A manufacturer that runs its own press feeds and machine-tool slides needs an AC servo motor, with speed and position feedback, to drive them from analogue amplifiers already in its cabinets. The motors start and stop all day among coolant and metal dust. The company pays for its own repairs, so its fitters must be able to change bearings and feedback in their own workshop, with parts that any dealer stocks. The space behind each motor is open for service. It is a middle-priced product.

The maker is an electric-motor works with its own machining and winding benches. Tools must pay for themselves at this volume, and assembly is by hand.

| Need | Target or limit |
|---|---|
| Volume | 1,500 a year |
| Lasting torque, speed | 17.5 N m, 1,500 rpm |
| Peak torque | 60 N m, over the whole speed range |
| Supply | three phases from a 300 V DC link |
| Surroundings | still air up to 45 °C, IP65 |
| Mounting | pilot 130 j6, four 14 mm holes on a 215 mm circle |
| Shaft end | 32 k6 x 60 mm, key 10 x 8 x 50, M12 centre thread |
| Pulley load | 1,500 N at the middle of the shaft end |
| Bearing life | 20,000 h |
| Room behind the flange face | 500 mm long, 220 mm wide, 170 mm above the shaft axis |
| Mass | 45 kg at most |
| Power plug | shell 22, 1 3/8-18 UNEF; includes an over-temperature loop |
| Signal plugs | two M23, twelve-pole |
| Signals | speed voltage 3 V per 1,000 rpm; three commutation signals; 1,250 lines a turn |
| Encoder change | hand tools, motor left on its machine |

## Design

**What the duty asks**

At 1,500 rpm the rated power is 17.5 N m x 157 rad/s = 2.75 kW. The motor is sealed and stands in still air, so its losses leave through its skin and the machine's flange. A fan would cool it better, but would draw coolant mist and dust over the ribs and add a wearing part.

The pulley sets the bearings. With their middles at 24 and 291 mm behind the flange face and the load 30 mm ahead of it, the front bearing carries 1,500 x 321/267 = 1,800 N and the rear one 300 N.

**Torque from ferrite**

The stator bore is 104 mm and the core 150 mm long. The rated torque asks 17.5/(2π x 0.052² x 0.15) = 6.9 kPa of shear in the gap, which ferrite magnets can give. Rare-earth magnets would shorten the core, but the whole motor already ends 452 mm behind the flange, inside the 500 mm allowed. The saving would buy nothing here.

Six poles carry four ferrite arcs each, between two brass end plates. At full speed a 68 g magnet pulls outward with 0.068 x 0.047 x 157² = 79 N. Over its 42 x 37 mm seat that is 0.05 MPa, which structural glue holds even when hot, and a glass bandage guards against a cracked magnet. The bandage leaves a running gap of 0.7 mm.

There are 36 slots, two per pole and phase, so the magnets tug every 10 degrees. The four rows are staggered by 2.5 degrees, a quarter of that, to cancel most of it. Two keyways in one rotor sheet, laid either way up, give all four angles from one die.

**Turns against a 300 V link**

Each phase has 96 turns of four 1.0 mm wires. I estimate 1.29 N m per ampere cold and 1.03 hot. Cold, the motor generates 1.29 x 157/3 = 68 V a phase at full speed, or 117 V between lines. The link gives at most 300/√2 = 212 V. More turns would cut the current but use up that margin: with 126 turns of three wires the peak would take only 44 A, but I estimate that 60 N m would end at 1,150 rpm, with 42 N m left at 1,500. The voltage that a torque asks falls with the turns, so 96 of them hold 60 N m up to at least 1,150 x 126/96 = 1,509 rpm. A slot takes 16 x 4 = 64 wires, one more than 21 x 3.

Hot, the rated torque takes 17.5/1.03 = 17 A, which is 17/3.14 = 5.4 A/mm². The peak takes 60/1.03 = 58 A, above the 46 A for which the power contacts are rated. With about 0.39 ohm a phase when hot, the copper loses 3 x 17² x 0.39 = 340 W. A thermal switch in each phase opens at 145 °C, below the 155 °C of class F insulation.

**A square body that sheds heat**

A cast body 264 mm deep would lose 264 x tan 2° = 9 mm a side to draft. An aluminium extrusion has none, and its ribs, bolt channels and relieved corners cost no machining. The ribs raise its perimeter to about 1.4 times that of a plain square. The reliefs leave 11.5 mm round each fixing hole for an M12 head.

Two M8 lifting eyes stand in the top corners, 150 mm behind the flange face, where the masses of the pieces put the centre of gravity. A two-legged sling carries the motor level by them. From a single eye in a corner it would hang rolled by about 45 degrees.

The core is bonded in. Aluminium outgrows steel by about 0.0019 mm per kelvin on this diameter, so a light shrink fit would let go when warm. A 0.075 mm layer of heat-conducting epoxy fills the gap. Peak torque loads it with 60/(2π x 0.084² x 0.15) = 0.009 MPa. Should it fail, three pins in a notch take 240 N each, and a shoulder and a fourth pin keep the core in place lengthwise.

**Ends, bolts and bearings**

Four M8 tie bolts run from the rear shield through the housing into the front one. At 12 N m each pulls 12/(0.2 x 0.008) = 7.5 kN. With a friction of 0.15 at a radius of 97 mm, the flange joint holds about 440 N m. The housing grows more than the bolts and tightens them further, so the torque must not be exceeded.

The front bearing is a 6208, clamped by a screwed retainer. With a rating of about 30 kN and half the rotor's weight added, it lasts (30,000/1,850)³ million turns, or about 47,000 h. The rear 6206 slides in its seat under a wave washer of 120 N, which takes up the difference in growth between housing and shaft. Both are sealed, with C3 clearance and high-temperature grease.

The shaft is C45. At its 32 mm shoulder the pulley bends it with 45 N m, or 14 MPa. Peak torque adds 9 MPa of shear, and presses the output key with 3,750 N over 3 x 40 mm, or 31 MPa. Even with a notch factor of 3, bending and shear make √(42² + 3 x 28²) = 64 MPa, against about 250 MPa that C45 bears in endless reversal.

**Feedback behind the rear bearing**

An analogue amplifier wants a speed voltage without delay, so the tachometer's magnets sit on a hub keyed to the shaft. A second magnet ring on the hub is to switch three Hall latches on a round board; the latches are not in the model yet and must be placed before release. Tachometer core and board share one carrier, whose curved slots allow it to be turned for timing.

The encoder is a bought 58 mm unit, driven through a bellows coupling. Building our own would need optics that 1,500 motors cannot pay for, and the user could not buy a spare. Because commutation comes from the Hall board, a new encoder does not upset the motor's timing.

**Leads and dirt**

A power socket pointing straight up from the housing would end 118 mm above the axis, leaving 52 mm for the plug and the bend of a stiff cable. An elbow turns the socket to lie along the motor and tops out at 151 mm. The leads rise through a PTFE bush in the housing wall. The elbow stands in an unpainted pocket, which earths it and takes the earth screw.

O-rings seal the five round joints, flat FKM gaskets the elbow and the three sockets, copper rings the retainer screws, and a lip seal the shaft. The leads in the feedback neck are cut to length, and the encoder's is tied down, so that none reaches the shaft.

**Tools for 1,500 a year**

The two shields, feedback housing, adapter, cup and elbow are A356 gravity die castings. Permanent moulds usually suit this volume, while high-pressure dies seldom do. They ask for draft and for machined seats. The stator, rotor and tachometer sheets are stamped, since one motor needs 420 of them. Shaft, hub, retainer, carrier and bush are turned. Gaskets and slot liners are cut on steel-rule dies.

**Putting it together and taking it apart**

The wound stator is bonded into the housing, and the leads are drawn up through the bush. The rotor, with the front shield and both bearings on it, is guided in from the front. The rear shield and tie bolts close the body. Elbow and power socket follow, then tachometer, board, feedback housing and signal sockets, and last the adapter, encoder and cup.

To change an encoder, the fitter takes off the cup (four screws), cuts a cable tie, unplugs the lead, turns the shaft until the coupling's screw faces a window under the adapter, loosens it and frees three clamps. This needs about 80 mm behind the motor.

**Check against the brief**

- Lasting torque at 1,500 rpm in 45 °C: to be tested. I estimate 115 °C in the winding on a machine's flange. With no flange to cool it, 137 °C leaves only 8 K below the switches.
- Peak torque: to be tested at 1,500 rpm. I estimate 60 N m up to 1,509 rpm, which leaves almost nothing over. It takes 58 A, above the contacts' rating of 46 A. Before release, the makers of socket and amplifiers must confirm such peaks, and the amplifiers must also give 17 A lastingly. If either cannot, the need is missed, and the buyer must be asked to accept a larger socket or amplifier. If the speed falls short, the coils need fewer turns and more current.
- Supply: 117 V generated, under the link's 212 V; the peak is judged above.
- Plugs, fixing holes, key and centre thread: met, by their sizes. Fits: missed by up to 0.002 mm, as the model gives the pilot js6 and the shaft end 0 to +0.018 mm. They must become j6 and k6.
- Signals: 1,250 lines met by the bought encoder; speed voltage to be tested, and commutation too once the Hall latches are placed.
- IP65: to be tested.
- Pulley load: met, with 64 MPa in the shaft against 250 MPa. Bearing life: 47,000 h by load; the grease's life when hot is to be tested.
- Room: met, with 452 mm of length and 151 mm above the axis. The width is 2 x (83.5 + 18) = 203 mm over the lifting eyes, which are turned crosswise, in line with the sling.
- Mass: estimated at 36 to 40 kg, to be weighed.
- Encoder change: met.
- Bearing change in the user's workshop: met. The board and the tachometer's hub come off first, and the carrier keeps its timing.
- Parts from any dealer: missed for the tachometer and the Hall board, which only we make. Bearings and encoder have standard sizes, but their high-temperature grades may have to be ordered. Before the rear castings' moulds are ordered, the buyer must say whether it will keep our tachometer and Hall board as its own spares, or whether a bought tachometer and an encoder with commutation tracks must replace them, with a new rear end. Such an encoder needs timing marks that a fitter can set by hand, or each change would upset the motor's timing. The model has our own tachometer and Hall board.
- Volume and price: the tools are chosen for 1,500 a year, but neither they nor the motor are costed. Both must be, before any tool is ordered.

One weak spot stays open. A burnt stator is exchanged together with its housing, because it is bonded in. The buyer must say whether it will bear that cost, or whether the core needs a joint that comes apart.

design.py (build123d, millimetres) builds the pieces and their assembly, and ends with product, the parts list, where each made piece names the folder of its shop programs. Its other words: bodies: what moves as one, the first standing still; joins: how the copies of a body hold; joints: a tree, each at 0 in the pose drawn; loose: taken away before the rest moves; cables: drawn only; order: each copy with the way it comes from, and how far; show: about six seconds of the product at work; stands: false if it is held, hung or bolted down; mounted: what a wall, door or bench holds; in_place: wound, tied or threaded where it sits; carries: the load of its use; yearly: how many are made in a year; spec: the ratings, loads, sizes and flows of such a product; drives: what moves each axis; tolerances: datums, sizes and fits that matter, by piece. Part 1 of 3:

FILE: design.py
"""Flange-mounted brushless AC servo motor, 17.5 N m at 1,500 rpm, with tachometer and incremental encoder."""
import math

from build123d import *


# Stations (_AT) are measured along the shaft from the flange face to the rear.
# Round pieces have z along the shaft, y upward and x to the far side; angles run from x.

# Fits and finishes
SPIGOT_PLAY = 0.05  # on the diameter, off the spigot
BEARING_GRIP = 0.012  # on the diameter, k5 journals
KEY_GRIP = 0.03  # P9 keyways
PIN_GRIP = 0.02  # dowel holes are reamed under size
GASKET_LEFT = 0.8  # flat gaskets are squeezed by a fifth
CORD, CORD_GROOVE_W, CORD_GROOVE_DEPTH = 2, 2.65, 1.6  # O-rings, squeezed by a fifth
LEAD_IN = 1  # chamfer at bores that take an O-ring or a bearing
EDGE = 0.5  # chamfer at other turned edges
EDGE_BREAK = 0.4  # chamfer on the flange's cut edges
DRAFT = 2  # degrees, on castings
CAST_FILLET = 3
COARSE = {2.5: 0.45, 3: 0.5, 4: 0.7, 5: 0.8, 8: 1.25, 12: 1.75}  # ISO 261 pitches
SUNK_HEAD = 6.72  # ISO 10642 M3
CLEARANCE = {2.5: 2.9, 3: 3.4, 4: 4.5, 5: 5.5, 8: 9}  # ISO 273 holes

# Flange: IEC 60072 FF215 holes with a 130 j6 pilot
FLANGE, FLANGE_T, FLANGE_CLIP, FLANGE_CORNER_R, FLANGE_DRAFT = 192, 17, 20, 5, 1.5
AXIS_HEIGHT = FLANGE / 2
PILOT_D, PILOT_H = 130, 3.5
RECESS_D, RECESS_AT = 115, 1.5  # inside the pilot, so that a hub on the shaft's shoulder runs clear
FIXING_CIRCLE, FIXING_D = 215, 14

# Housing
HOUSING, HOUSING_L = 190, 264
HOUSING_AT = FLANGE_T
STRIP_W = 56
RIBS, RIB_PITCH, RIB_TIP, RIB_TIP_R = 4, 9, 3, 1
GROOVE_DEPTH, GROOVE_FLOOR_W = 8, 5
SIDE_GROOVE_DEPTHS = [GROOVE_DEPTH, GROOVE_DEPTH, 3.5, 3.5]  # the outer ones leave a wall of half its diameter beside the eye's thread
RELIEF_AT = STRIP_W / 2 + RIBS * RIB_PITCH + 0.5  # outer flank of the last rib
RELIEF_R = 11.5  # room for an M12 head on the fixing hole
EXTRUDED_BORE, HOUSING_BORE = 166, 168
SPIGOT_L, SPIGOT_WALL = 6.5, 5
TIE_X, TIE_Y, TIE_L = 57.5, 78, 285  # the tips stay 4.5 under the flange face
TIE_SPOTS = [(sx * TIE_X, sy * TIE_Y) for sy in (1, -1) for sx in (1, -1)]
EYE_X, EYE_AT = 83.5, 150  # level with the centre of gravity; each eye's ring turns 1 clear of the last rib
EYE_SEAT_D, EYE_SEAT_DEPTH, EYE_THREAD = 21, 0.3, 16
BARE_SEAT_DEPTH, BARE_SEAT_PLAY, BARE_SEAT_R = 0.8, 0.5, 3.5  # an unpainted pocket locates and earths the elbow, and holds its gasket
BARE_SEAT_HEIGHT = HOUSING / 2 - BARE_SEAT_DEPTH
LEAD_AT, LEAD_HOLE_D, LEAD_SEAT_D, LEAD_SEAT_DEPTH, BUSH_BORE, BUSH_L, BUSH_PLAY = 260, 17, 20, 1.5, 15, 14, 0.2  # way of the leads, and its bush
EARTH_AT = 245.5  # the earth screw stands on the bare seat, inside the elbow
PIN_D, PIN_L, PINS_AT, PIN_SUNK = 6, 12, (70, 133, 196), 1.3  # three pins key the stator by its notch, hot or cold
STOP_X, STOP_GAP, STOP_SUNK = -10, 0.3, 2.3  # a like pin ahead of the core, between two winding heads, keeps it at its shoulder
SHIELD_DOWEL_SPOT, SHIELD_DOWEL_HOLE, SHIELD_DOWEL_DEPTH, HOUSING_DOWEL_DEPTH = (0, -89), 4.5, 5, 8  # a dowel in each end of the housing clocks its shield

# Stator
CORE_AT, CORE_L, CORE_BORE = 58, 150, 104
CORE_D = HOUSING_BORE - 0.15  # leaves the bond line; a light shrink fit would let go in service, as the housing gains 0.0019 a kelvin on the core
SHEET = 0.5
SHEETS = round(CORE_L / SHEET)
SLOTS, SLOT_MOUTH, TOOTH_TIP, SLOT_NECK_R, SLOT_NECK_W, SLOT_END_R = 36, 2.6, 0.8, 53.5, 6.6, 70
NOTCH_W, NOTCH_DEPTH = PIN_D + 0.2, 2.5
LINER_T, LINER_OVER, SLOT_PLAY, RESIN = 0.25, 3, 0.05, 0.02
WEDGE_T, WEDGE_R, WEDGE_LEG = 0.5, 0.5, 3.5  # a U whose legs lap the liner's on the inside
POLES = 6
SLOT_PITCH = 360 / SLOTS
COIL_SPAN = 360 / POLES
HEAD_IN_R, HEAD_MID_R, HEAD_OUT_R = 54.6, 70.5, 81
HEAD_TIERS = [(3, 17), (17.5, 31.5), (32, 43)]  # winding heads of U, V and W, from the core's end
PHASE_ANGLES = [50, 90, 130]  # first coil side of U, V and W
SWITCH_D, SWITCH_H, SWITCH_R, SWITCH_ANGLES = 9, 4.5, 63, [230, 210, 190]
PHASE_LEAD, LINK_LEAD, SWITCH_LEAD, SIGNAL_LEAD, TACHO_LEAD = 3.6, 2.7, 1.5, 3.8, 1  # over the insulation
LEAD_R, LINK_R = 40, 46.5  # where leads and links lie inside the rear winding head

# Rotor
ROTOR_L, ROTOR_D, ROTOR_BORE = 152, 85, 45.03  # every sheet is shrunk on the shaft, 0.05 tight
ROTOR_AT = CORE_AT - (ROTOR_L - CORE_L) / 2
ROTOR_SHEET = 1.52
ROTOR_SHEETS = round(ROTOR_L / ROTOR_SHEET)
MAGNET_ROWS, MAGNET_L, MAGNET_ARC, MAGNET_OUT_D, MAGNET_STAGGER = 4, 37, 56, 101.4, 2.5
ROW_L = ROTOR_L / MAGNET_ROWS  # a row's sheets are counted to this height within half a sheet, which its magnets leave room for
ROW_ANGLES = [(row - (MAGNET_ROWS - 1) / 2) * MAGNET_STAGGER for row in range(MAGNET_ROWS)]  # staggered against cogging
POLE_RIB_W, POLE_RIB_H, POLE_RIB_R = 2.6, 1.5, 0.5  # the magnets lie between these ribs
KEYWAY_TURNS = [-ROW_ANGLES[2], 180 - ROW_ANGLES[3]]  # two keyways, with the sheet either way up, give the four rows their angles
MARK_D, MARK_R = 3, 34  # a hole beside the inner rows' keyway
GLUE = 0.04  # bond line
AIR_GAP = 0.7
END_PLATE_T, END_PLATE_D, END_PLATE_BORE = 6.35, MAGNET_OUT_D, 45
BANDAGE_LAP = 4

# Bearings (bore, outside, width) and shaft seal
FRONT_BEARING, FRONT_BEARING_AT = (40, 80, 18), 15  # 6208
REAR_BEARING, REAR_BEARING_AT = (30, 62, 16), 283  # 6206
WAVE_OD, WAVE_ID, WAVE_T, WAVE_HIGH, WAVE_FREE = 61.6, 52.3, 0.7, 2.8, 5.54
SEAL, SEAL_AT = (38, 52, 7), 2.5  # DIN 3760

# Front shield, inside
FRONT_FLOOR_AT, FRONT_HUB_R = 7.5, 51
FRONT_HUB_END = FRONT_BEARING_AT + FRONT_BEARING[2] + 1
FRONT_WEB_T, FRONT_WEB_BORE, FRONT_SHOULDER_D = 2, 44, 72
RETAINER_D, RETAINER_T, RETAINER_NOSE, RETAINER_CIRCLE = 101, 7.5, 1.5, 90
RETAINER_SINK_D, RETAINER_SINK_DEPTH = 10, 6.5
RETAINER_AT = FRONT_BEARING_AT + FRONT_BEARING[2]

# Rear shield
REAR_AT = HOUSING_AT + HOUSING_L
REAR_PLATE_R, REAR_PLATE_T, LUG_R, LUG_BLEND = 93, 9.5, 9.5, 8
LUG_SEAT_D, LUG_SEAT_DEPTH = 15.5, 2.6
CONE_ROOT_R, CONE_END_R, CONE_L = 69, 66, 27
GUSSET_R, GUSSET_T = 87, 5
REAR_STEP, REAR_POCKET_R, REAR_FLOOR, REAR_HUB_R = 2, 60, 21, 38
REAR_RELIEF_D, REAR_RELIEF_DEPTH, REAR_SHAFT_HOLE = 50, 2.2, 27
NECK_BORE, NECK_SPIGOT_L, NECK_SEAM = 112, 6.2, 0.2
REAR_END = CONE_L + NECK_SPIGOT_L

# Feedback housing
NECK_AT = REAR_AT + CONE_L + NECK_SEAM
COLLAR_AT = 351
NECK_L = COLLAR_AT - NECK_AT
NECK_FRONT_R, NECK_RIM_R, NECK_RIM_T = 60, 70.5, 3.5
NECK_RIBS, NECK_RIB_R, NECK_RIB_T, NECK_RIB_DRAFT = 8, 69.5, 4.8, 1.4  # sizes at the rim
NECK_BOSS_R, NECK_BOSS_L, NECK_BOSS_THREAD = 4, 14.5, 10
NECK_FOOT = NECK_SPIGOT_L - NECK_SEAM
NECK_FOOT_T, NECK_FOOT_BORE, NECK_SCREW_CIRCLE = 8, 90, 101
DOWEL_D, DOWEL_L, DOWEL_IN, DOWEL_HOLE = 4, 10, 6, 4.3
PAD_HEIGHT, PAD_W = 62, 30
PAD_CUTOUT_DEPTH, PAD_THREAD = 19, 4.2
SOCKET_AT, SOCKET_SPLAY = 329.5, 22.5
SOCKET_ANGLES = [90 - SOCKET_SPLAY, 90 + SOCKET_SPLAY]  # encoder, tachometer

# Signal sockets: M23 x 1, twelve pins, 26 mm flange
SIGNAL_D, SIGNAL_BORE, SIGNAL_H = 23, 20, 22.5
SIGNAL_FLANGE, SIGNAL_FLANGE_T, SIGNAL_HOLES, SIGNAL_GASKET_T = 26, 2.5, 19.8, 0.5
SIGNAL_CUTOUT, SIGNAL_INSERT_D, SIGNAL_INSERT_H, SIGNAL_TAIL, SIGNAL_CUP = 20, 17, 11, 4.5, 3.5

# Encoder adapter (the collar) and cup
COLLAR_R, COLLAR_T = 71, 17
COVER_SCREW_R = 67
BELL_SPIGOT_L, BELL_IN_R, BELL_OUT_R, BELL_H, BELL_TOP_T = 6, 51, 54.5, 55, 8
WINDOW_D, WINDOW_Z, SIGNAL_LEAD_R = 10, 29.5, 42
GROMMET_R, GROMMET_HOLE, GROMMET_WEB, GROMMET_BORE, GROMMET_D, GROMMET_LIP, GROMMET_SINK_D = 37.5, 16, 1.5, 12, 20, 2, 22  # passes the encoder's plug
ADAPTER_SCREW_R, ADAPTER_SCREW_ANGLES, ADAPTER_SINK_D, ADAPTER_SINK_DEPTH, ADAPTER_THREAD = 65, [0, 180], 6, 4.5, 4.5  # hold the adapter while the cup is off
CUP_AT = COLLAR_AT + COLLAR_T
CUP_L, CUP_ROOT_R, CUP_END_R, CUP_EDGE_R, CUP_RIM_R, CUP_RIM_T = 84, 63.2, 61, 8, 69, 5
CUP_LUG_R, CUP_SEAT_D, CUP_SEAT_DEPTH = 4.5, 7.4, 0.3
CUP_BORE, CUP_WALL = 120, 4.2

# Tachometer
CARRIER_AT = REAR_AT + REAR_END
CARRIER_D, CARRIER_L, CARRIER_FLANGE_D, CARRIER_FLANGE_T = 72, 25, 88, 4
CARRIER_PILOT_D, CARRIER_PILOT_L, CARRIER_BORE, CARRIER_SEAT_D, CARRIER_SHOULDER = 62, 2.5, 55, 58, 6
CARRIER_SCREW_R, CARRIER_SLOT_W, CARRIER_TIMING, CARRIER_THREAD = 40, 3.5, 20, 8
TACHO_AT, TACHO_L, TACHO_D, TACHO_BORE = CARRIER_AT + CARRIER_SHOULDER, 10, 57.95, 36
TACHO_SHEET = 0.5
TACHO_SHEETS = round(TACHO_L / TACHO_SHEET)
TACHO_SLOTS, TACHO_MOUTH, TACHO_SLOT_W, TACHO_SLOT_R = 18, 1.5, 4, (19, 25.5)
TACHO_HEAD_R, TACHO_HEAD_H = (19.2, 26.8), 4.5
TACHO_COAT, TACHO_COAT_R = 0.2, (18.3, 27.2)  # epoxy, in the slots and on both ends of the core
TACHO_PIN, TACHO_PIN_ANGLE, TACHO_NOTCH_W, TACHO_NOTCH_R = (3, 8), 290, 3.1, 27.9  # clocks the core to the Hall board
HUB_AT, HUB_L, HUB_BORE, HUB_SEAT_D, HUB_COLLAR_D = 319, 19, 16, 27, 33
TACHO_MAGNET, SENSOR_MAGNET = (35, 12), (35, 4)  # outside, length
BOARD_AT = CARRIER_AT + CARRIER_L
BOARD_D, BOARD_BORE, BOARD_T, BOARD_SCREW_R, BOARD_HOLE, BOARD_THREAD = 73, 25, 1.6, 32.5, 3.2, 10
BOARD_SCREW_ANGLES, CARRIER_SCREW_ANGLES = [90, 210, 330], [30, 150, 270]
BOARD_WIRE_D, BOARD_WIRE_R, BOARD_WIRE_ANGLE = 11, 23, 355  # passes the tachometer's plug
HALL_R = 15.5
HEADER_PITCH, HEADER_W, HEADER_H = 2, 4.5, 8  # one row, mated
OUT_HEADER, TACHO_HEADER = (9, 27.5, 168), (4, 27.5, 45)  # ways, radius, angle
PIN_RELIEF_DEPTH = 3  # in the carrier's rim, under the headers' pins
PIN_RELIEFS = [((ways + 2) * HEADER_PITCH, angle) for ways, _, angle in (OUT_HEADER, TACHO_HEADER)]

# Encoder with a 58 mm synchro flange, and its coupling
ENCODER_AT = COLLAR_AT + BELL_H
ENCODER_D, ENCODER_L, ENCODER_PILOT_D, ENCODER_STEP, ENCODER_GROOVE_D = 58, 36, 50, 3, 52
ENCODER_SHAFT_D, ENCODER_SHAFT_L = 6, 10
ENCODER_PLUG_R, ENCODER_PLUG_Z, ENCODER_PLUG, ENCODER_HEADER_L = 32.5, 20, (5, 9.9, 7), 6  # JST PHD, two rows of four
STRAP_W, STRAP_T, STRAP_HEAD, STRAP_AT = 3.6, 1.2, (4.6, 6.4, 6.2), ENCODER_AT + 14  # a cable tie holds the encoder's lead to its body
TIED_R, TIED_ANGLE = (ENCODER_D + SIGNAL_LEAD) / 2, SOCKET_ANGLES[0] + 18  # where the lead lies under the tie, beside the plug
LOOP_R, LOOP_ANGLE, LOOP_FRONT, LOOP_BACK = 52, TIED_ANGLE + 40, ENCODER_AT + 8, ENCODER_AT + ENCODER_L + 1  # its slack, in the cup
CLAMP_R, CLAMP_D, CLAMP_FOOT_D, CLAMP_H, CLAMP_GAP = 34, 14, 9.4, 5, 0.15
CLAMP_ANGLES = [7.5, 127.5, 247.5]
COUPLING_AT, COUPLING_L, COUPLING_D, COUPLING_HUB_L, COUPLING_SCREW_X = 376.5, 24, 20, 8, 7

# Shaft: end 32 k6 x 60 with a DIN 6885 key and a DIN 332 M12 centre
END_D, END_L, END_THREAD = 32, 60, 28
CENTRE_D, CENTRE_BORE, CENTRE_DEPTH, TAIL_CENTRE_DEPTH = 18.1, 13, 9.5, 3  # 60 degree centres, on which the shaft is ground
SEAL_TRACK_L, SHAFT_COLLAR_D = 9, 50  # the seal's hardened track is a step below the journal, so that the bearing passes it untouched; its face is the hub's shoulder
CORE_SEAT_D, CORE_SEAT_END = END_PLATE_BORE + 0.08, 221  # u6; the rear end plate is pushed up to the stack, wherever that ends
WAIST_D, JOURNAL_END, STUB_D, TAIL_D, SHAFT_END = 38, 303, 24, 10, 385
NUT_D, NUT_PITCH, NUT_FLATS, NUT_H, NUT_THREAD_L, NUT_RELIEF_D, NUT_RELIEF_L = 12, 1.25, 18, 6, 10, 10.2, 2.5  # ISO 8675, clamps the tachometer hub
HUB_WASHER = (13, 20, 2)  # ISO 7092, carries the nut across the hub's bore
NUT_AT = HUB_AT + HUB_L
HUB_SEAT_END = NUT_AT - NUT_RELIEF_L
END_KEY, CORE_KEY, HUB_KEY = (10, 8, 50, 5), (14, 9, 140, 5.5), (5, 5, 12, 3)  # width, height, length, depth in the shaft
KEYS = [(END_KEY, END_D, -END_L / 2), (CORE_KEY, END_PLATE_BORE, ROTOR_AT + ROTOR_L / 2), (HUB_KEY, HUB_BORE, (HUB_AT + HUB_SEAT_END) / 2)]
# DIN 471 circlips: groove diameter, groove width, thickness, lug height, ring width, plier hole
FRONT_CLIP, REAR_CLIP = (37.5, 1.85, 1.75, 6, 4.4, 2.5), (28.6, 1.6, 1.5, 5, 3.5, 2)
CLIP_GROOVES = [(FRONT_CLIP, FRONT_BEARING_AT - FRONT_CLIP[1]), (REAR_CLIP, REAR_BEARING_AT + REAR_BEARING[2])]
CAP_D, CAP_TIP, CAP_END_R, CAP_MOUTH = 36, 70, 14, 4

# Power elbow; x along the shaft, z up from its base
ELBOW_AT, GASKET_T = 256, 1
ELBOW_FRONT, ELBOW_BACK, ELBOW_W, ELBOW_H, ELBOW_EDGE_R = -21, 17.5, 38, 54.5, 2.5
ELBOW_FLUTE, ELBOW_FLUTE_R = 9, 7  # the rear corners are hollowed down to the screws' lugs
ELBOW_FACE, ELBOW_AXIS, ELBOW_DRAFT = -27, 35.5, 1.5
ELBOW_HEAD_T, ELBOW_HEAD_R, ELBOW_HEAD_BEVEL = 7.2, 3, 1.2
ELBOW_WALL, ELBOW_BACK_WALL, ELBOW_CORE_D = 4, 5, 28
ELBOW_LUG_H, ELBOW_THREAD, ELBOW_SEAT_D, ELBOW_SEAT = 6.5, 7.7, 7.6, 5.5
TOE_END, TOE_W, TOE_H, TOE_R = -38.5, 14, 10, 5  # under the socket, with the third screw sunk in it
ELBOW_SCREWS = [(13.2, 15), (13.2, -15), (-32, 0)]
ELBOW_OPENING, ELBOW_OPENING_X, ELBOW_GASKET_PLAY = (27.5, 17), -2.25, 0.3  # of the gasket, which laps the bush's flange

# Power socket: MIL-DTL-5015 shell 22, 1 3/8-18 UNEF
POWER_D, POWER_BORE, POWER_L, POWER_PITCH = 34.9, 31, 19, 1.41
POWER_FLANGE, POWER_FLANGE_T, POWER_HOLES = 41.3, 3.5, 31.75
POWER_CUTOUT, POWER_TAIL, POWER_INSERT_D, POWER_CUP, POWER_THREAD = 32.5, 6, 27, 4, 6.5
POWER_PIN_D, POWER_PIN_R, SWITCH_PIN_D, SWITCH_PIN_R = 3.6, 8, 1.6, 10.5  # size 8 for the phases and earth, size 16 for the thermal switches

PLATE, PLATE_CORNER, PLATE_T, PLATE_AT = (90, 44), 3, 0.76, 150  # rating plate, on the near side

UP_FROM_BASE = (Align.CENTER, Align.CENTER, Align.MIN)
DOWN_FROM_BASE = (Align.CENTER, Align.CENTER, Align.MAX)


def polar(radius, angle):
    return radius * math.cos(math.radians(angle)), radius * math.sin(math.radians(angle))


def lean(depth, angle=DRAFT):
    """How far a drafted wall moves over that depth."""
    return depth * math.tan(math.radians(angle))


def outline(points, plane=Plane.XY):
    """A face through (x, y) corners; a third number rounds that corner."""
    with BuildSketch(plane) as face:
        with BuildLine():
            Polyline(*[p[:2] for p in points], close=True)
        make_face()
        for x, y, *radius in points:
            if radius:
                fillet(face.vertices().sort_by_distance((x, y, 0))[0], radius[0])
    return face.sketch


def both_sides(half):
    """The corners of an outline that is symmetric about x, from those on one side."""
    return half + [(x, -y, *radius) for x, y, *radius in half[::-1]]


def section(points):
    """The half section of a round piece, through (radius, z) corners."""
    return outline(points, Plane.XZ)


def ring_section(inside, outside, z0, z1):
    return section([(inside / 2, z0), (outside / 2, z0), (outside / 2, z1), (inside / 2, z1)])


def cord_groove(bore, middle):
    """The section of an O-ring groove in the spigot that enters that bore."""
    return ring_section(bore - 2 * CORD_GROOVE_DEPTH, bore + 1, middle - CORD_GROOVE_W / 2, middle + CORD_GROOVE_W / 2)


def spigot_r(bore):
    return (bore - SPIGOT_PLAY) / 2


def drilled_depth(size, thread):
    """A blind hole is drilled two and a half pitches past its thread."""
    return thread + 2.5 * COARSE[size]


def tapped_hole(size, thread):
    """A blind tapped hole, down from z = 0: the thread at its major diameter, then the tap drill with its 140 degree point."""
    core, depth = (size - COARSE[size]) / 2, drilled_depth(size, thread)
    with BuildPart() as hole:
        revolve(section([(0, 0), (size / 2, 0), (size / 2, -thread), (core, -thread), (core, -depth), (0, -depth - 0.364 * core)]), Axis.Z)
    return hole.part


def bolt_circle(radius, angles):
    return [polar(radius, angle) for angle in angles]


DIAGONALS = [45, 135, 225, 315]


# Housing

GROOVE_W = RIB_PITCH - RIB_TIP


def rib_groove(depth):
    top, corner_r = HOUSING / 2, GROOVE_FLOOR_W / 2 - 0.3
    return outline([(top, -GROOVE_W / 2), (top, GROOVE_W / 2), (top - depth, GROOVE_FLOOR_W / 2, corner_r), (top - depth, -GROOVE_FLOOR_W / 2, corner_r)])


def housing_profile():
    """The extruded section: a strip and eight ribs a side, relieved corners, the bore and four bolt channels."""
    top = HOUSING / 2
    relief = outline([(RELIEF_AT, RELIEF_AT, RELIEF_R), (HOUSING, RELIEF_AT), (HOUSING, HOUSING), (RELIEF_AT, HOUSING)])
    with BuildSketch() as profile:
        Rectangle(HOUSING, HOUSING)
        with PolarLocations(0, 4):
            add(relief, mode=Mode.SUBTRACT)
        for turn, depths in ((0, SIDE_GROOVE_DEPTHS), (90, [GROOVE_DEPTH] * RIBS)):
            for k, depth in enumerate(depths):
                middle = STRIP_W / 2 + 0.5 + GROOVE_W / 2 + k * RIB_PITCH
                with PolarLocations(0, 2, start_angle=turn), Locations((0, middle), (0, -middle)):
                    add(rib_groove(depth), mode=Mode.SUBTRACT)
        fillet([v for v in profile.vertices() if max(abs(v.X), abs(v.Y)) > top - 0.01], RIB_TIP_R)
        Circle(EXTRUDED_BORE / 2, mode=Mode.SUBTRACT)
        with Locations(TIE_SPOTS):
            Circle(CLEARANCE[8] / 2, mode=Mode.SUBTRACT)
    return profile.sketch


STATOR_SHOULDER = CORE_AT + CORE_L - HOUSING_AT
UNDERCUT, UNDERCUT_L = 0.3, 2.5  # lets a lamination's sharp edge reach its shoulder
HOUSING_FRONT_BORE = [(HOUSING_BORE / 2 + LEAD_IN, 0), (HOUSING_BORE / 2, LEAD_IN), (HOUSING_BORE / 2, STATOR_SHOULDER - UNDERCUT_L), (HOUSING_BORE / 2 + UNDERCUT, STATOR_SHOULDER - UNDERCUT_L + 1),
                      (HOUSING_BORE / 2 + UNDERCUT, STATOR_SHOULDER), (EXTRUDED_BORE / 2 - 1, STATOR_SHOULDER)]
HOUSING_REAR_BORE = [(HOUSING_BORE / 2 + LEAD_IN, HOUSING_L), (HOUSING_BORE / 2, HOUSING_L - LEAD_IN), (HOUSING_BORE / 2, HOUSING_L - SPIGOT_L - 1), (EXTRUDED_BORE / 2 - 1, HOUSING_L - SPIGOT_L - 1)]


def on_top(x, height, station):
    """A place on the housing, with its z pointing up."""
    return Location((x, height, station - HOUSING_AT), (-90, 0, 0))


PIN_PLACES = [on_top(0, -HOUSING / 2, station) for station in PINS_AT]
STOP_PLACE = on_top(STOP_X, -HOUSING / 2, CORE_AT - STOP_GAP - PIN_D / 2)
EYE_PLACES = [on_top(x, RELIEF_AT - EYE_SEAT_DEPTH, EYE_AT) for x in (EYE_X, -EYE_X)]


def bored(contour):
    """The section that a boring tool takes out along that contour."""
    return section([(0, contour[0][1]), *contour, (0, contour[-1][1])])


def elbow_seat():
    """The outline of the elbow's body and toe, with play, as a cutter leaves it."""
    back, front, tip = ELBOW_BACK + BARE_SEAT_PLAY, ELBOW_FRONT - BARE_SEAT_R / 2, TOE_END - BARE_SEAT_PLAY
    side, toe = ELBOW_W / 2 + BARE_SEAT_PLAY, TOE_W / 2 + BARE_SEAT_PLAY
    return outline(both_sides([(back, side, BARE_SEAT_R), (front, side, BARE_SEAT_R), (front, toe, BARE_SEAT_R), (tip, toe, TOE_R)]))


ELBOW_SEAT_PLANE = Plane((0, BARE_SEAT_HEIGHT, ELBOW_AT - HOUSING_AT), x_dir=(0, 0, 1), z_dir=(0, 1, 0))


def make_housing():
    with BuildPart() as housing:
        extrude(housing_profile(), HOUSING_L, dir=(0, 0, 1))
        revolve(bored(HOUSING_FRONT_BORE), Axis.Z, mode=Mode.SUBTRACT)
        revolve(bored(HOUSING_REAR_BORE), Axis.Z, mode=Mode.SUBTRACT)
        with BuildSketch(ELBOW_SEAT_PLANE):
            add(elbow_seat())
        extrude(amount=BARE_SEAT_DEPTH, mode=Mode.SUBTRACT)
        with Locations(on_top(0, BARE_SEAT_HEIGHT, EARTH_AT)):
            add(tapped_hole(4, ELBOW_THREAD), mode=Mode.SUBTRACT)
        with Locations(on_top(0, BARE_SEAT_HEIGHT, LEAD_AT)):
            Cylinder(LEAD_HOLE_D / 2, 20, align=DOWN_FROM_BASE, mode=Mode.SUBTRACT)
            Cylinder(LEAD_SEAT_D / 2, LEAD_SEAT_DEPTH, align=DOWN_FROM_BASE, mode=Mode.SUBTRACT)
        with Locations([on_top(y, BARE_SEAT_HEIGHT, ELBOW_AT + x) for x, y in ELBOW_SCREWS]):
            add(tapped_hole(4, ELBOW_THREAD), mode=Mode.SUBTRACT)
        with Locations(EYE_PLACES):
            Cylinder(EYE_SEAT_D / 2, RELIEF_R, align=UP_FROM_BASE, mode=Mode.SUBTRACT)
        with Locations([on_top(x, RELIEF_AT, EYE_AT) for x in (EYE_X, -EYE_X)]):
            add(tapped_hole(8, EYE_THREAD), mode=Mode.SUBTRACT)
        with Locations(*PIN_PLACES, STOP_PLACE):
            Cylinder((PIN_D - PIN_GRIP) / 2, 20, align=UP_FROM_BASE, mode=Mode.SUBTRACT)
        with Locations([(*SHIELD_DOWEL_SPOT, z) for z in (0, HOUSING_L - HOUSING_DOWEL_DEPTH)]):
            Cylinder((DOWEL_D - PIN_GRIP) / 2, HOUSING_DOWEL_DEPTH, align=UP_FROM_BASE, mode=Mode.SUBTRACT)
    return housing.part


BUSH_R, BUSH_FLANGE_R = (LEAD_HOLE_D - BUSH_PLAY) / 2, (LEAD_SEAT_D - BUSH_PLAY) / 2
BUSH_OUTSIDE = [(BUSH_R - 0.3, -BUSH_L), (BUSH_R, 0.3 - BUSH_L), (BUSH_R, -LEAD_SEAT_DEPTH), (BUSH_FLANGE_R, -LEAD_SEAT_DEPTH), (BUSH_FLANGE_R, 0)]


def make_lead_bush():
    with BuildPart() as bush:
        revolve(section([(BUSH_BORE / 2, -BUSH_L), *BUSH_OUTSIDE, (BUSH_BORE / 2, 0)]), Axis.Z)
    return bush.part


def make_rating_plate():
    with BuildPart() as plate:
        with BuildSketch():
            RectangleRounded(*PLATE, PLATE_CORNER)
        extrude(amount=PLATE_T)
    return plate.part


# End shields. The contours are those that the lathe follows, from the free end inward.

SPIGOT_IN_R = HOUSING_BORE / 2 - SPIGOT_WALL
FRONT_PILOT = [(PILOT_D / 2 - EDGE, -PILOT_H), (PILOT_D / 2, -PILOT_H + EDGE), (PILOT_D / 2, 0)]
FRONT_SPIGOT = [(spigot_r(HOUSING_BORE) - EDGE, FLANGE_T + SPIGOT_L), (spigot_r(HOUSING_BORE), FLANGE_T + SPIGOT_L - EDGE), (spigot_r(HOUSING_BORE), FLANGE_T)]
FRONT_RECESS = [(RECESS_D / 2 + EDGE, -PILOT_H), (RECESS_D / 2, -PILOT_H + EDGE), (RECESS_D / 2, RECESS_AT)]
SEAL_SEAT = [(SEAL[1] / 2 + EDGE, RECESS_AT), (SEAL[1] / 2, RECESS_AT + LEAD_IN), (SEAL[1] / 2, SEAL_AT + SEAL[2]), (FRONT_WEB_BORE / 2, SEAL_AT + SEAL[2])]
FRONT_SEAT = [(FRONT_BEARING[1] / 2 + EDGE, FRONT_HUB_END), (FRONT_BEARING[1] / 2, FRONT_HUB_END - EDGE), (FRONT_BEARING[1] / 2, FRONT_BEARING_AT), (FRONT_SHOULDER_D / 2, FRONT_BEARING_AT),
              (FRONT_SHOULDER_D / 2, SEAL_AT + SEAL[2] + FRONT_WEB_T), (FRONT_WEB_BORE / 2, SEAL_AT + SEAL[2] + FRONT_WEB_T), (FRONT_WEB_BORE / 2, SEAL_AT + SEAL[2])]
FRONT_CORD_AT = FLANGE_T + SPIGOT_L / 2


def flange_outline(size=FLANGE):
    with BuildSketch() as flange:
        Rectangle(size, size)
        chamfer(flange.vertices(), FLANGE_CLIP)
        fillet(flange.vertices(), FLANGE_CORNER_R)
    return flange.sketch


def front_pocket(over=0):
    """The cast ring pocket that takes the front winding head; over: how far it runs on through stock."""
    top = FRONT_HUB_END + over
    return section([(FRONT_HUB_R - lean(over), top), (FRONT_HUB_R + lean(FRONT_HUB_END - FRONT_FLOOR_AT), FRONT_FLOOR_AT, CAST_FILLET),
                    (SPIGOT_IN_R - lean(FLANGE_T + SPIGOT_L - FRONT_FLOOR_AT), FRONT_FLOOR_AT, CAST_FILLET), (SPIGOT_IN_R + lean(top - FLANGE_T - SPIGOT_L), top)])


def make_front_shield():
    with BuildPart() as shield:
        extrude(flange_outline(), FLANGE_T, dir=(0, 0, 1), taper=FLANGE_DRAFT)
        with Locations(bolt_circle(FIXING_CIRCLE / 2, DIAGONALS)):
            Hole(FIXING_D / 2)
        chamfer([edge for face in shield.faces().filter_by(Plane.XY) for edge in face.edges()], EDGE_BREAK)
        hub = [(FRONT_HUB_R + 5, FLANGE_T + SPIGOT_L), (FRONT_HUB_R + 5, FRONT_HUB_END), (0, FRONT_HUB_END)]
        revolve(section([(0, -PILOT_H), *FRONT_PILOT, *FRONT_SPIGOT[::-1], *hub]), Axis.Z)
        revolve(front_pocket(), Axis.Z, mode=Mode.SUBTRACT)
        revolve(bored(FRONT_RECESS + SEAL_SEAT + FRONT_SEAT[-2::-1]), Axis.Z, mode=Mode.SUBTRACT)
        revolve(cord_groove(HOUSING_BORE, FRONT_CORD_AT), Axis.Z, mode=Mode.SUBTRACT)
        with Locations(TIE_SPOTS):
            Hole(8 / 2)
        with Locations((*SHIELD_DOWEL_SPOT, FLANGE_T)):
            Cylinder(SHIELD_DOWEL_HOLE / 2, SHIELD_DOWEL_DEPTH, align=DOWN_FROM_BASE, mode=Mode.SUBTRACT)
        with Locations([Location((x, y, RECESS_AT), (180, 0, 0)) for x, y in bolt_circle(RETAINER_CIRCLE / 2, DIAGONALS)]):
            CounterBoreHole(CLEARANCE[5] / 2, RETAINER_SINK_D / 2, RETAINER_SINK_DEPTH)
        chamfer(shield.edges(Select.LAST).filter_by(GeomType.CIRCLE).group_by(Axis.Z)[0], EDGE_BREAK)
    return shield.part


RETAINER_NOSE_R = FRONT_BEARING[1] / 2 - 0.1
RETAINER_OUTSIDE = [(RETAINER_NOSE_R - 0.3, 0), (RETAINER_NOSE_R, 0.3), (RETAINER_NOSE_R, RETAINER_NOSE), (RETAINER_D / 2 - EDGE, RETAINER_NOSE), (RETAINER_D / 2, RETAINER_NOSE + EDGE),
                    (RETAINER_D / 2, RETAINER_NOSE + RETAINER_T)]


def make_bearing_retainer():
    with BuildPart() as retainer:
        revolve(section([(FRONT_SHOULDER_D / 2, 0), *RETAINER_OUTSIDE, (FRONT_SHOULDER_D / 2, RETAINER_NOSE + RETAINER_T)]), Axis.Z)
        with Locations(bolt_circle(RETAINER_CIRCLE / 2, DIAGONALS)):
            Hole(5 / 2)
    return retainer.part


WAVE_SEAT = REAR_BEARING_AT + REAR_BEARING[2] + WAVE_HIGH - REAR_AT
CARRIER_RECESS = REAR_END - CARRIER_PILOT_L - 0.5
REAR_SPIGOT = [(spigot_r(HOUSING_BORE) - EDGE, -SPIGOT_L), (spigot_r(HOUSING_BORE), -SPIGOT_L + EDGE), (spigot_r(HOUSING_BORE), 0)]
REAR_PILOT = [(spigot_r(NECK_BORE) - EDGE, REAR_END), (spigot_r(NECK_BORE), REAR_END - EDGE), (spigot_r(NECK_BORE), CONE_L)]
REAR_SEAT = [(REAR_BEARING[1] / 2 + LEAD_IN, 0), (REAR_BEARING[1] / 2, LEAD_IN), (REAR_BEARING[1] / 2, WAVE_SEAT), (REAR_RELIEF_D / 2, WAVE_SEAT), (REAR_RELIEF_D / 2, WAVE_SEAT + REAR_RELIEF_DEPTH),
             (REAR_SHAFT_HOLE / 2, WAVE_SEAT + REAR_RELIEF_DEPTH), (REAR_SHAFT_HOLE / 2, CARRIER_RECESS)]
CARRIER_SEAT = [(CARRIER_PILOT_D / 2 + EDGE, REAR_END), (CARRIER_PILOT_D / 2, REAR_END - EDGE), (CARRIER_PILOT_D / 2, CARRIER_RECESS), (REAR_SHAFT_HOLE / 2, CARRIER_RECESS)]
REAR_PILOT_CORD = CONE_L + NECK_SPIGOT_L / 2
DOWEL_SPOT = polar(NECK_SCREW_CIRCLE / 2, 270)


def rear_shell(stock=0):
    """Plate, lugs, cone and gussets; stock: metal left for the lathe on the plate's face and the cone's end."""
    with BuildPart() as gussets:
        with BuildSketch(Plane.XY.offset(REAR_PLATE_T)):
            for x, y in TIE_SPOTS[:2]:
                Rectangle(2 * GUSSET_R + 2, GUSSET_T, rotation=math.degrees(math.atan2(y, x)))
        extrude(amount=CONE_L - REAR_PLATE_T, taper=DRAFT)
        with Locations((0, 0, REAR_PLATE_T)):
            Cone(GUSSET_R, CONE_END_R - 3, CONE_L - REAR_PLATE_T, align=UP_FROM_BASE, mode=Mode.INTERSECT)
    with BuildPart() as shell:
        with BuildSketch(Plane.XY.offset(-stock)) as plate:
            Circle(REAR_PLATE_R + lean(stock))
            with Locations(TIE_SPOTS):
                Circle(LUG_R + lean(stock))
            fillet([v for v in plate.vertices() if abs(math.hypot(v.X, v.Y) - REAR_PLATE_R - lean(stock)) < 0.01 and abs(v.Y) > 1], LUG_BLEND - lean(stock))
        extrude(amount=REAR_PLATE_T + stock, taper=DRAFT)
        end_r = CONE_END_R - stock * (CONE_ROOT_R - CONE_END_R) / (CONE_L - REAR_PLATE_T)
        revolve(section([(0, 0), (CONE_ROOT_R + 6, 0), (CONE_ROOT_R + 6, REAR_PLATE_T), (CONE_ROOT_R, REAR_PLATE_T, CAST_FILLET), (end_r, CONE_L + stock), (0, CONE_L + stock)]), Axis.Z)
        add(gussets.part)
    return shell.part


def rear_pocket(over=0):
    """The cast ring pocket round the rear bearing's hub; over: how far it runs on through stock."""
    mouth = -SPIGOT_L - over
    return section([(REAR_HUB_R + lean(mouth), mouth), (SPIGOT_IN_R + lean(over), mouth), (SPIGOT_IN_R - lean(SPIGOT_L + REAR_STEP), REAR_STEP, CAST_FILLET), (REAR_POCKET_R + 2, REAR_STEP, CAST_FILLET),
                    (REAR_POCKET_R, REAR_FLOOR, CAST_FILLET), (REAR_HUB_R + lean(REAR_FLOOR), REAR_FLOOR, CAST_FILLET)])


def make_rear_shield():
    with BuildPart() as shield:
        add(rear_shell())
        revolve(section([(0, 0), (REAR_HUB_R + 5, 0), (REAR_HUB_R + 5, -SPIGOT_L), *REAR_SPIGOT, (REAR_PILOT[-1][0], 0), *REAR_PILOT[::-1], (0, REAR_END)]), Axis.Z)
        revolve(rear_pocket(), Axis.Z, mode=Mode.SUBTRACT)
        revolve(bored(REAR_SEAT + CARRIER_SEAT[-2::-1]), Axis.Z, mode=Mode.SUBTRACT)
        revolve(cord_groove(HOUSING_BORE, -SPIGOT_L / 2), Axis.Z, mode=Mode.SUBTRACT)
        revolve(cord_groove(NECK_BORE, REAR_PILOT_CORD), Axis.Z, mode=Mode.SUBTRACT)
        with Locations([(x, y, REAR_PLATE_T) for x, y in TIE_SPOTS]):
            CounterBoreHole(CLEARANCE[8] / 2, LUG_SEAT_D / 2, LUG_SEAT_DEPTH, REAR_PLATE_T + 1)
        with Locations([(x, y, REAR_END) for x, y in bolt_circle(NECK_SCREW_CIRCLE / 2, DIAGONALS)]):
            Hole(5 / 2, REAR_END - REAR_FLOOR + 1)
        with Locations([(x, y, REAR_END) for x, y in bolt_circle(CARRIER_SCREW_R, CARRIER_SCREW_ANGLES)]):
            add(tapped_hole(3, CARRIER_THREAD), mode=Mode.SUBTRACT)
        with Locations((*DOWEL_SPOT, REAR_END)):
            Hole((DOWEL_D - PIN_GRIP) / 2, REAR_END - REAR_FLOOR + 1)
        with Locations(SHIELD_DOWEL_SPOT):
            Cylinder(SHIELD_DOWEL_HOLE / 2, SHIELD_DOWEL_DEPTH, align=UP_FROM_BASE, mode=Mode.SUBTRACT)
    return shield.part


# Feedback housing, encoder adapter and cup

NECK_RIM = NECK_L - NECK_RIM_T
NECK_FRONT_BORE = [(NECK_BORE / 2 + EDGE, 0), (NECK_BORE / 2, LEAD_IN), (NECK_BORE / 2, NECK_FOOT), (NECK_FOOT_BORE / 2, NECK_FOOT), (NECK_FOOT_BORE / 2, NECK_FOOT + NECK_FOOT_T)]
NECK_REAR_BORE = [(NECK_BORE / 2 + LEAD_IN, NECK_L), (NECK_BORE / 2, NECK_L - LEAD_IN), (NECK_BORE / 2, NECK_FOOT + NECK_FOOT_T), (NECK_FOOT_BORE / 2, NECK_FOOT + NECK_FOOT_T)]


def pad_plane(angle):
    """The face of a socket pad: z outward, y along the shaft."""
    return Plane((*polar(PAD_HEIGHT, angle), SOCKET_AT - NECK_AT), x_dir=(*polar(1, angle + 90), 0), z_dir=(*polar(1, angle), 0))


def neck_shell(stock=0):
    """Barrel, rim, ribs, screw bosses and socket pads; stock: metal left on the ends and the pads."""
    ahead = stock / NECK_RIM
    with BuildPart() as rib:
        with BuildSketch(Plane.XY.offset(NECK_RIM)):
            RectangleRounded(2 * NECK_RIB_R, NECK_RIB_T, 1.8)
        extrude(amount=-NECK_RIM - stock, taper=NECK_RIB_DRAFT)
    with BuildPart() as pad:
        for z, share in ((-stock, -ahead), (NECK_RIM, 1)):
            with BuildSketch(Plane.XY.offset(z)):
                Rectangle(PAD_HEIGHT + stock * (0.6 + share), PAD_W + 2 * lean(NECK_RIM) * (share - 0.5), align=(Align.MIN, Align.CENTER))
        loft()
    with BuildPart() as shell:
        revolve(section([(0, -stock), (NECK_FRONT_R - lean(stock), -stock), (NECK_FRONT_R + lean(NECK_RIM), NECK_RIM, 2), (NECK_RIM_R, NECK_RIM),
                         (NECK_RIM_R + lean(NECK_RIM_T + stock), NECK_L + stock), (0, NECK_L + stock)]), Axis.Z)
        with PolarLocations(0, NECK_RIBS // 2, angular_range=180):
            add(rib.part)
        with Locations([Rot(0, 0, angle) for angle in SOCKET_ANGLES]):
            add(pad.part)
        with Locations([(x, y, NECK_L - NECK_BOSS_L) for x, y in bolt_circle(COVER_SCREW_R, DIAGONALS)]):
            Cone(NECK_BOSS_R - 0.2, NECK_BOSS_R - 0.2 + lean(NECK_BOSS_L + stock), NECK_BOSS_L + stock, align=UP_FROM_BASE)
        with Locations([Location((*polar(COVER_SCREW_R - NECK_BOSS_R, angle), NECK_L - NECK_BOSS_L), (0, 0, angle)) for angle in DIAGONALS]):
            Wedge(2 * NECK_BOSS_R, NECK_BOSS_L - 1, 2 * NECK_BOSS_R - 1.4, 0, -0.5, 2 * NECK_BOSS_R, 2 * NECK_BOSS_R - 0.9, rotation=(90, 0, 0), align=(Align.CENTER, Align.MIN, Align.CENTER))
    return shell.part


def make_feedback_housing():
    with BuildPart() as neck:
        add(neck_shell())
        revolve(bored(NECK_FRONT_BORE + NECK_REAR_BORE[-2::-1]), Axis.Z, mode=Mode.SUBTRACT)
        with Locations([(x, y, NECK_FOOT) for x, y in bolt_circle(NECK_SCREW_CIRCLE / 2, DIAGONALS)]):
            Cylinder(CLEARANCE[5] / 2, NECK_FOOT_T, align=UP_FROM_BASE, mode=Mode.SUBTRACT)
        with Locations((*DOWEL_SPOT, NECK_FOOT)):
            Cylinder(DOWEL_HOLE / 2, NECK_FOOT_T, align=UP_FROM_BASE, mode=Mode.SUBTRACT)
        with Locations([(x, y, NECK_L) for x, y in bolt_circle(COVER_SCREW_R, DIAGONALS)]):
            add(tapped_hole(4, NECK_BOSS_THREAD), mode=Mode.SUBTRACT)
        with Locations([(x, y, NECK_L) for x, y in bolt_circle(ADAPTER_SCREW_R, ADAPTER_SCREW_ANGLES)]):
            add(tapped_hole(3, ADAPTER_THREAD), mode=Mode.SUBTRACT)
        with Locations([pad_plane(angle) for angle in SOCKET_ANGLES]):
            with Locations((0, NECK_AT + NECK_RIM - SOCKET_AT)):
                Box(PAD_W, NECK_RIM, 3, align=(Align.CENTER, Align.MAX, Align.MIN), mode=Mode.SUBTRACT)
            Cylinder(SIGNAL_CUTOUT / 2, PAD_CUTOUT_DEPTH, align=DOWN_FROM_BASE, mode=Mode.SUBTRACT)
            with GridLocations(SIGNAL_HOLES, SIGNAL_HOLES, 2, 2):
                add(tapped_hole(2.5, PAD_THREAD), mode=Mode.SUBTRACT)
    return neck.part


ADAPTER_FRONT = [(spigot_r(NECK_BORE) - EDGE, -BELL_SPIGOT_L), (spigot_r(NECK_BORE), -BELL_SPIGOT_L + EDGE), (spigot_r(NECK_BORE), 0), (COLLAR_R - EDGE, 0), (COLLAR_R, EDGE), (COLLAR_R, COLLAR_T - EDGE)]
ADAPTER_REAR = [(spigot_r(CUP_BORE) - EDGE, COLLAR_T + BELL_SPIGOT_L), (spigot_r(CUP_BORE), COLLAR_T + BELL_SPIGOT_L - EDGE), (spigot_r(CUP_BORE), COLLAR_T), (COLLAR_R - EDGE, COLLAR_T), (COLLAR_R, COLLAR_T - EDGE)]
ENCODER_SEAT = [(ENCODER_PILOT_D / 2 + EDGE, BELL_H), (ENCODER_PILOT_D / 2, BELL_H - EDGE), (ENCODER_PILOT_D / 2, BELL_H - BELL_TOP_T)]
BELL_ROOT_R = BELL_OUT_R + lean(BELL_H - COLLAR_T - BELL_SPIGOT_L)
BELL_ROOF = (BELL_IN_R - lean(BELL_H - BELL_TOP_T + BELL_SPIGOT_L), BELL_H - BELL_TOP_T, CAST_FILLET)


def make_encoder_adapter():
    with BuildPart() as adapter:
        revolve(section([(BELL_IN_R, -BELL_SPIGOT_L), *ADAPTER_FRONT, *ADAPTER_REAR[-2::-1], (BELL_ROOT_R, COLLAR_T + BELL_SPIGOT_L), (BELL_OUT_R, BELL_H), *ENCODER_SEAT, BELL_ROOF]), Axis.Z)
        revolve(cord_groove(NECK_BORE, -BELL_SPIGOT_L / 2), Axis.Z, mode=Mode.SUBTRACT)
        revolve(cord_groove(CUP_BORE, COLLAR_T + BELL_SPIGOT_L / 2), Axis.Z, mode=Mode.SUBTRACT)
        with Locations(bolt_circle(COVER_SCREW_R, DIAGONALS)):
            Hole(CLEARANCE[4] / 2)
        with Locations([(x, y, BELL_H) for x, y in bolt_circle(CLAMP_R, CLAMP_ANGLES)]):
            Hole(3 / 2, BELL_TOP_T + 1)
        with Locations((*polar(GROMMET_R, SOCKET_ANGLES[0]), BELL_H)):
            CounterBoreHole(GROMMET_HOLE / 2, GROMMET_SINK_D / 2, BELL_TOP_T - GROMMET_WEB, BELL_TOP_T + 1)
        with Locations([(x, y, COLLAR_T) for x, y in bolt_circle(ADAPTER_SCREW_R, ADAPTER_SCREW_ANGLES)]):
            CounterBoreHole(CLEARANCE[3] / 2, ADAPTER_SINK_D / 2, ADAPTER_SINK_DEPTH, COLLAR_T + 1)
        with Locations(Location((0, 0, WINDOW_Z), (90, 0, 0))):  # for the key of the coupling's clamp screw
            with Locations((COUPLING_SCREW_X, 0)):
                Cylinder(WINDOW_D / 2, COLLAR_R, align=UP_FROM_BASE, mode=Mode.SUBTRACT)
    return adapter.part


CUP_SEAT = [(CUP_BORE / 2 + LEAD_IN, 0), (CUP_BORE / 2, LEAD_IN), (CUP_BORE / 2, BELL_SPIGOT_L + 1), (CUP_BORE / 2 - 3, BELL_SPIGOT_L + 1)]

def cup_shell(stock=0):
    """The cup with its rim and lugs; stock: metal left on the rim's face."""
    taper = (CUP_ROOT_R - CUP_END_R) / (CUP_L - CUP_RIM_T)
    with BuildPart() as shell:
        with BuildSketch(Plane.XY.offset(-stock)) as rim:
            Circle(CUP_RIM_R + lean(stock))
            with Locations(bolt_circle(COVER_SCREW_R, DIAGONALS)):
                Circle(CUP_LUG_R + lean(stock))
            fillet([v for v in rim.vertices() if abs(math.hypot(v.X, v.Y) - CUP_RIM_R - lean(stock)) < 0.01 and abs(v.Y) > 1], CAST_FILLET - lean(stock))
        extrude(amount=CUP_RIM_T + stock, taper=DRAFT)
        revolve(section([(0, 0), (CUP_ROOT_R + 3, 0), (CUP_ROOT_R + 3, CUP_RIM_T), (CUP_ROOT_R, CUP_RIM_T, 1.5), (CUP_END_R, CUP_L, CUP_EDGE_R), (0, CUP_L)]), Axis.Z)
        revolve(section([(0, -stock), (CUP_ROOT_R - CUP_WALL + taper * (CUP_RIM_T + stock), -stock), (CUP_END_R - CUP_WALL + taper * CUP_WALL, CUP_L - CUP_WALL, CUP_EDGE_R - CUP_WALL), (0, CUP_L - CUP_WALL)]),
                Axis.Z, mode=Mode.SUBTRACT)
    return shell.part


def make_encoder_cup():
    with BuildPart() as cup:
        add(cup_shell())
        revolve(bored(CUP_SEAT), Axis.Z, mode=Mode.SUBTRACT)
        with Locations([(x, y, CUP_RIM_T) for x, y in bolt_circle(COVER_SCREW_R, DIAGONALS)]):
            CounterBoreHole(CLEARANCE[4] / 2, CUP_SEAT_D / 2, CUP_SEAT_DEPTH, CUP_RIM_T + 1)
    return cup.part


# Power elbow and gaskets

def elbow_flute():
    """What the die takes off the near rear corner, above its lug."""
    x, top = ELBOW_BACK - ELBOW_FLUTE, ELBOW_H + ELBOW_FLUTE
    with BuildPart() as flute:
        extrude(outline([(x, ELBOW_LUG_H), (x + 2 * ELBOW_FLUTE, ELBOW_LUG_H), (x + 2 * ELBOW_FLUTE, top), (x, top)], Plane.XZ.offset(ELBOW_W / 2)), ELBOW_FLUTE, dir=(0, 1, 0), taper=ELBOW_DRAFT)
        fillet(flute.faces().sort_by(Axis.Y)[-1].edges().sort_by(Axis.X)[0], ELBOW_FLUTE_R)
    return flute.part


def elbow_shell(stock=0):
    """Body, square head and toe, drafted from the middle plane; stock: metal left on the base and the socket face."""
    half, bottom, face, neck = POWER_FLANGE / 2 + 0.3, -stock - 1, ELBOW_FACE - stock - 1, ELBOW_FACE + ELBOW_HEAD_T
    near = {"dir": (0, -1, 0), "taper": ELBOW_DRAFT}
    with BuildPart() as toe:
        extrude(outline([(TOE_END, bottom), (neck, bottom), (neck, ELBOW_AXIS), (ELBOW_FACE + 1, ELBOW_AXIS), (ELBOW_FACE + 1, TOE_H, 1.5), (TOE_END, TOE_H)], Plane.XZ), TOE_W / 2, **near)
        fillet(toe.faces().sort_by(Axis.Y)[0].edges().sort_by(Axis.X)[0], TOE_R)
    with BuildPart() as head:
        extrude(outline([(face, ELBOW_AXIS - half), (neck, ELBOW_AXIS - half), (neck, ELBOW_AXIS + half), (face, ELBOW_AXIS + half)], Plane.XZ), POWER_FLANGE / 2, **near)
        fillet(head.faces().sort_by(Axis.Y)[0].edges().filter_by(Axis.X), ELBOW_HEAD_R)
        chamfer(head.faces().sort_by(Axis.X)[-1].edges().sort_by(Axis.Y)[:-1], ELBOW_HEAD_BEVEL)
    with BuildPart() as shell:
        extrude(outline([(ELBOW_FRONT, bottom), (ELBOW_BACK, bottom), (ELBOW_BACK, ELBOW_H, ELBOW_HEAD_R + 0.5), (ELBOW_FRONT, ELBOW_H)], Plane.XZ), ELBOW_W / 2, **near)
        side = shell.faces().sort_by(Axis.Y)[0].edges()
        fillet([side.sort_by(Axis.Z)[-1], side.sort_by(Axis.X)[-1]], ELBOW_EDGE_R)
        add(elbow_flute(), mode=Mode.SUBTRACT)
        add([head.part, toe.part])
        mirror(about=Plane.XZ)
        if not stock:
            split(bisect_by=Plane.XY, keep=Keep.TOP)
            with Locations((ELBOW_FACE, 0, TOE_H + 2)):
                Box(2, 2 * ELBOW_W, ELBOW_H, align=(Align.MAX, Align.CENTER, Align.MIN), mode=Mode.SUBTRACT)
    return shell.part


def elbow_room(prints=0):
    """The cored way for the leads; prints: how far the core runs on into the die."""
    front, back, side = ELBOW_FRONT + ELBOW_WALL, ELBOW_BACK - ELBOW_BACK_WALL, ELBOW_W / 2 - ELBOW_WALL
    clip = ELBOW_FLUTE + 1.5
    with BuildPart() as room:
        extrude(outline(both_sides([(back, side - clip, 3), (back - clip, side, 3), (front, side, 3)]), Plane.XY.offset(-prints)), ELBOW_H - ELBOW_WALL - 0.5 + prints, dir=(0, 0, 1))
        fillet(room.faces().sort_by(Axis.Z)[-1].edges(), 2)
        with BuildSketch(Plane.YZ.offset(ELBOW_FACE - prints)):
            with Locations((0, ELBOW_AXIS)):
                Circle(ELBOW_CORE_D / 2)
        extrude(amount=prints + ELBOW_HEAD_T + ELBOW_WALL + 4)
    return room.part


def lug_seat(side):
    """The corners of the cut that faces a rear lug, just clear of the cast hollow's wall."""
    x, y, far = ELBOW_BACK - ELBOW_FLUTE + 0.3, ELBOW_W / 2 - ELBOW_FLUTE + 0.1, 2 * ELBOW_FLUTE
    return [(x + dx, side * (y + dy), ELBOW_FLUTE_R) for dx, dy in ((0, 0), (far, 0), (far, far), (0, far))]


def elbow_base(front, beyond, inset, corner):
    """The corners of the base between its lugs and its toe. beyond: how far it passes the sides and the back; inset: how far it keeps off the lugs."""
    x, y = ELBOW_BACK - ELBOW_FLUTE - inset, ELBOW_W / 2 - ELBOW_FLUTE - inset
    return both_sides([(ELBOW_BACK + beyond, y, corner), (x, y, ELBOW_FLUTE_R + inset), (x, ELBOW_W / 2 + beyond, corner), (front, ELBOW_W / 2 + beyond, corner)])


GASKET_RELIEF = elbow_base(ELBOW_FRONT - 1, ELBOW_FLUTE_R, 0, ELBOW_FLUTE_R - 0.5)  # lugs and toe seat on bare metal, and set the gasket's squeeze
ELBOW_GASKET = elbow_base(ELBOW_FRONT, 0, ELBOW_GASKET_PLAY, 1)
SOCKET_FACE = Plane((ELBOW_FACE, 0, ELBOW_AXIS), x_dir=(0, -1, 0), z_dir=(-1, 0, 0))


def make_power_elbow():
    with BuildPart() as elbow:
        add(elbow_shell())
        add(elbow_room(), mode=Mode.SUBTRACT)
        extrude(outline(GASKET_RELIEF), GASKET_LEFT * GASKET_T, dir=(0, 0, 1), mode=Mode.SUBTRACT)
        with Locations(SOCKET_FACE):
            Cylinder(POWER_CUTOUT / 2, POWER_TAIL, align=DOWN_FROM_BASE, mode=Mode.SUBTRACT)
            with GridLocations(POWER_HOLES, POWER_HOLES, 2, 2):
                add(tapped_hole(3, POWER_THREAD), mode=Mode.SUBTRACT)
        for side in (1, -1):
            extrude(outline(lug_seat(side), Plane.XY.offset(ELBOW_SEAT)), ELBOW_LUG_H, dir=(0, 0, 1), mode=Mode.SUBTRACT)
        with Locations([(x, y, ELBOW_SEAT) for x, y in ELBOW_SCREWS]):
            Cylinder(CLEARANCE[4] / 2, ELBOW_SEAT, align=DOWN_FROM_BASE, mode=Mode.SUBTRACT)
        with Locations((*ELBOW_SCREWS[-1], ELBOW_SEAT)):
            Cylinder(ELBOW_SEAT_D / 2, TOE_H, align=UP_FROM_BASE, mode=Mode.SUBTRACT)
    return elbow.part


def square_pattern(pitch):
    return [(sx * pitch / 2, sy * pitch / 2) for sx, sy in ((1, 1), (-1, 1), (-1, -1), (1, -1))]


# Socket gaskets: length, width, corner radius, thickness, opening, screw holes and their size
POWER_GASKET = (POWER_FLANGE, POWER_FLANGE, 3, GASKET_T, POWER_CUTOUT, square_pattern(POWER_HOLES), CLEARANCE[3])
SIGNAL_GASKET = (SIGNAL_FLANGE, SIGNAL_FLANGE, 3, SIGNAL_GASKET_T, SIGNAL_CUTOUT, square_pattern(SIGNAL_HOLES), CLEARANCE[2.5])


def make_gasket(length, width, corner, thickness, opening, screws, hole):
    with BuildPart() as gasket:
        with BuildSketch():
            RectangleRounded(length, width, corner)
            Circle(opening / 2, mode=Mode.SUBTRACT)
            for spot in screws:
                with Locations(spot):
                    Circle(hole / 2, mode=Mode.SUBTRACT)
        extrude(amount=thickness)
    return gasket.part


def make_elbow_gasket():
    with BuildPart() as gasket:
        with BuildSketch():
            add(outline(ELBOW_GASKET))
            with Locations((ELBOW_OPENING_X, 0)):
                RectangleRounded(*ELBOW_OPENING, BUSH_BORE / 2, mode=Mode.SUBTRACT)
        extrude(amount=GASKET_T)
    return gasket.part


def make_power_gasket():
    return make_gasket(*POWER_GASKET)


def make_signal_gasket():
    return make_gasket(*SIGNAL_GASKET)


# Stator. A slot lies along x; its flanks lean by half a slot pitch, so that the teeth are parallel.

FLANK = SLOT_PITCH / 2
SLOT_APEX = SLOT_NECK_R - SLOT_NECK_W / 2 / math.tan(math.radians(FLANK))  # where the two flanks would meet
SLOT_ROUND_AT = (SLOT_END_R + SLOT_APEX * math.sin(math.radians(FLANK))) / (1 + math.sin(math.radians(FLANK)))
SLOT_ROUND_R = SLOT_END_R - SLOT_ROUND_AT
WEDGE_AT = SLOT_NECK_R + SLOT_PLAY
LINER_L = CORE_L + 2 * LINER_OVER
LINER_R = SLOT_ROUND_R - SLOT_PLAY - LINER_T  # inside of the liner's bend
LINER_LEG = (SLOT_ROUND_AT - WEDGE_AT) / math.cos(math.radians(FLANK)) - lean(LINER_R + LINER_T, FLANK)  # right down to the tooth tips
LINED = SLOT_PLAY + LINER_T + RESIN  # what the liner takes off the slot
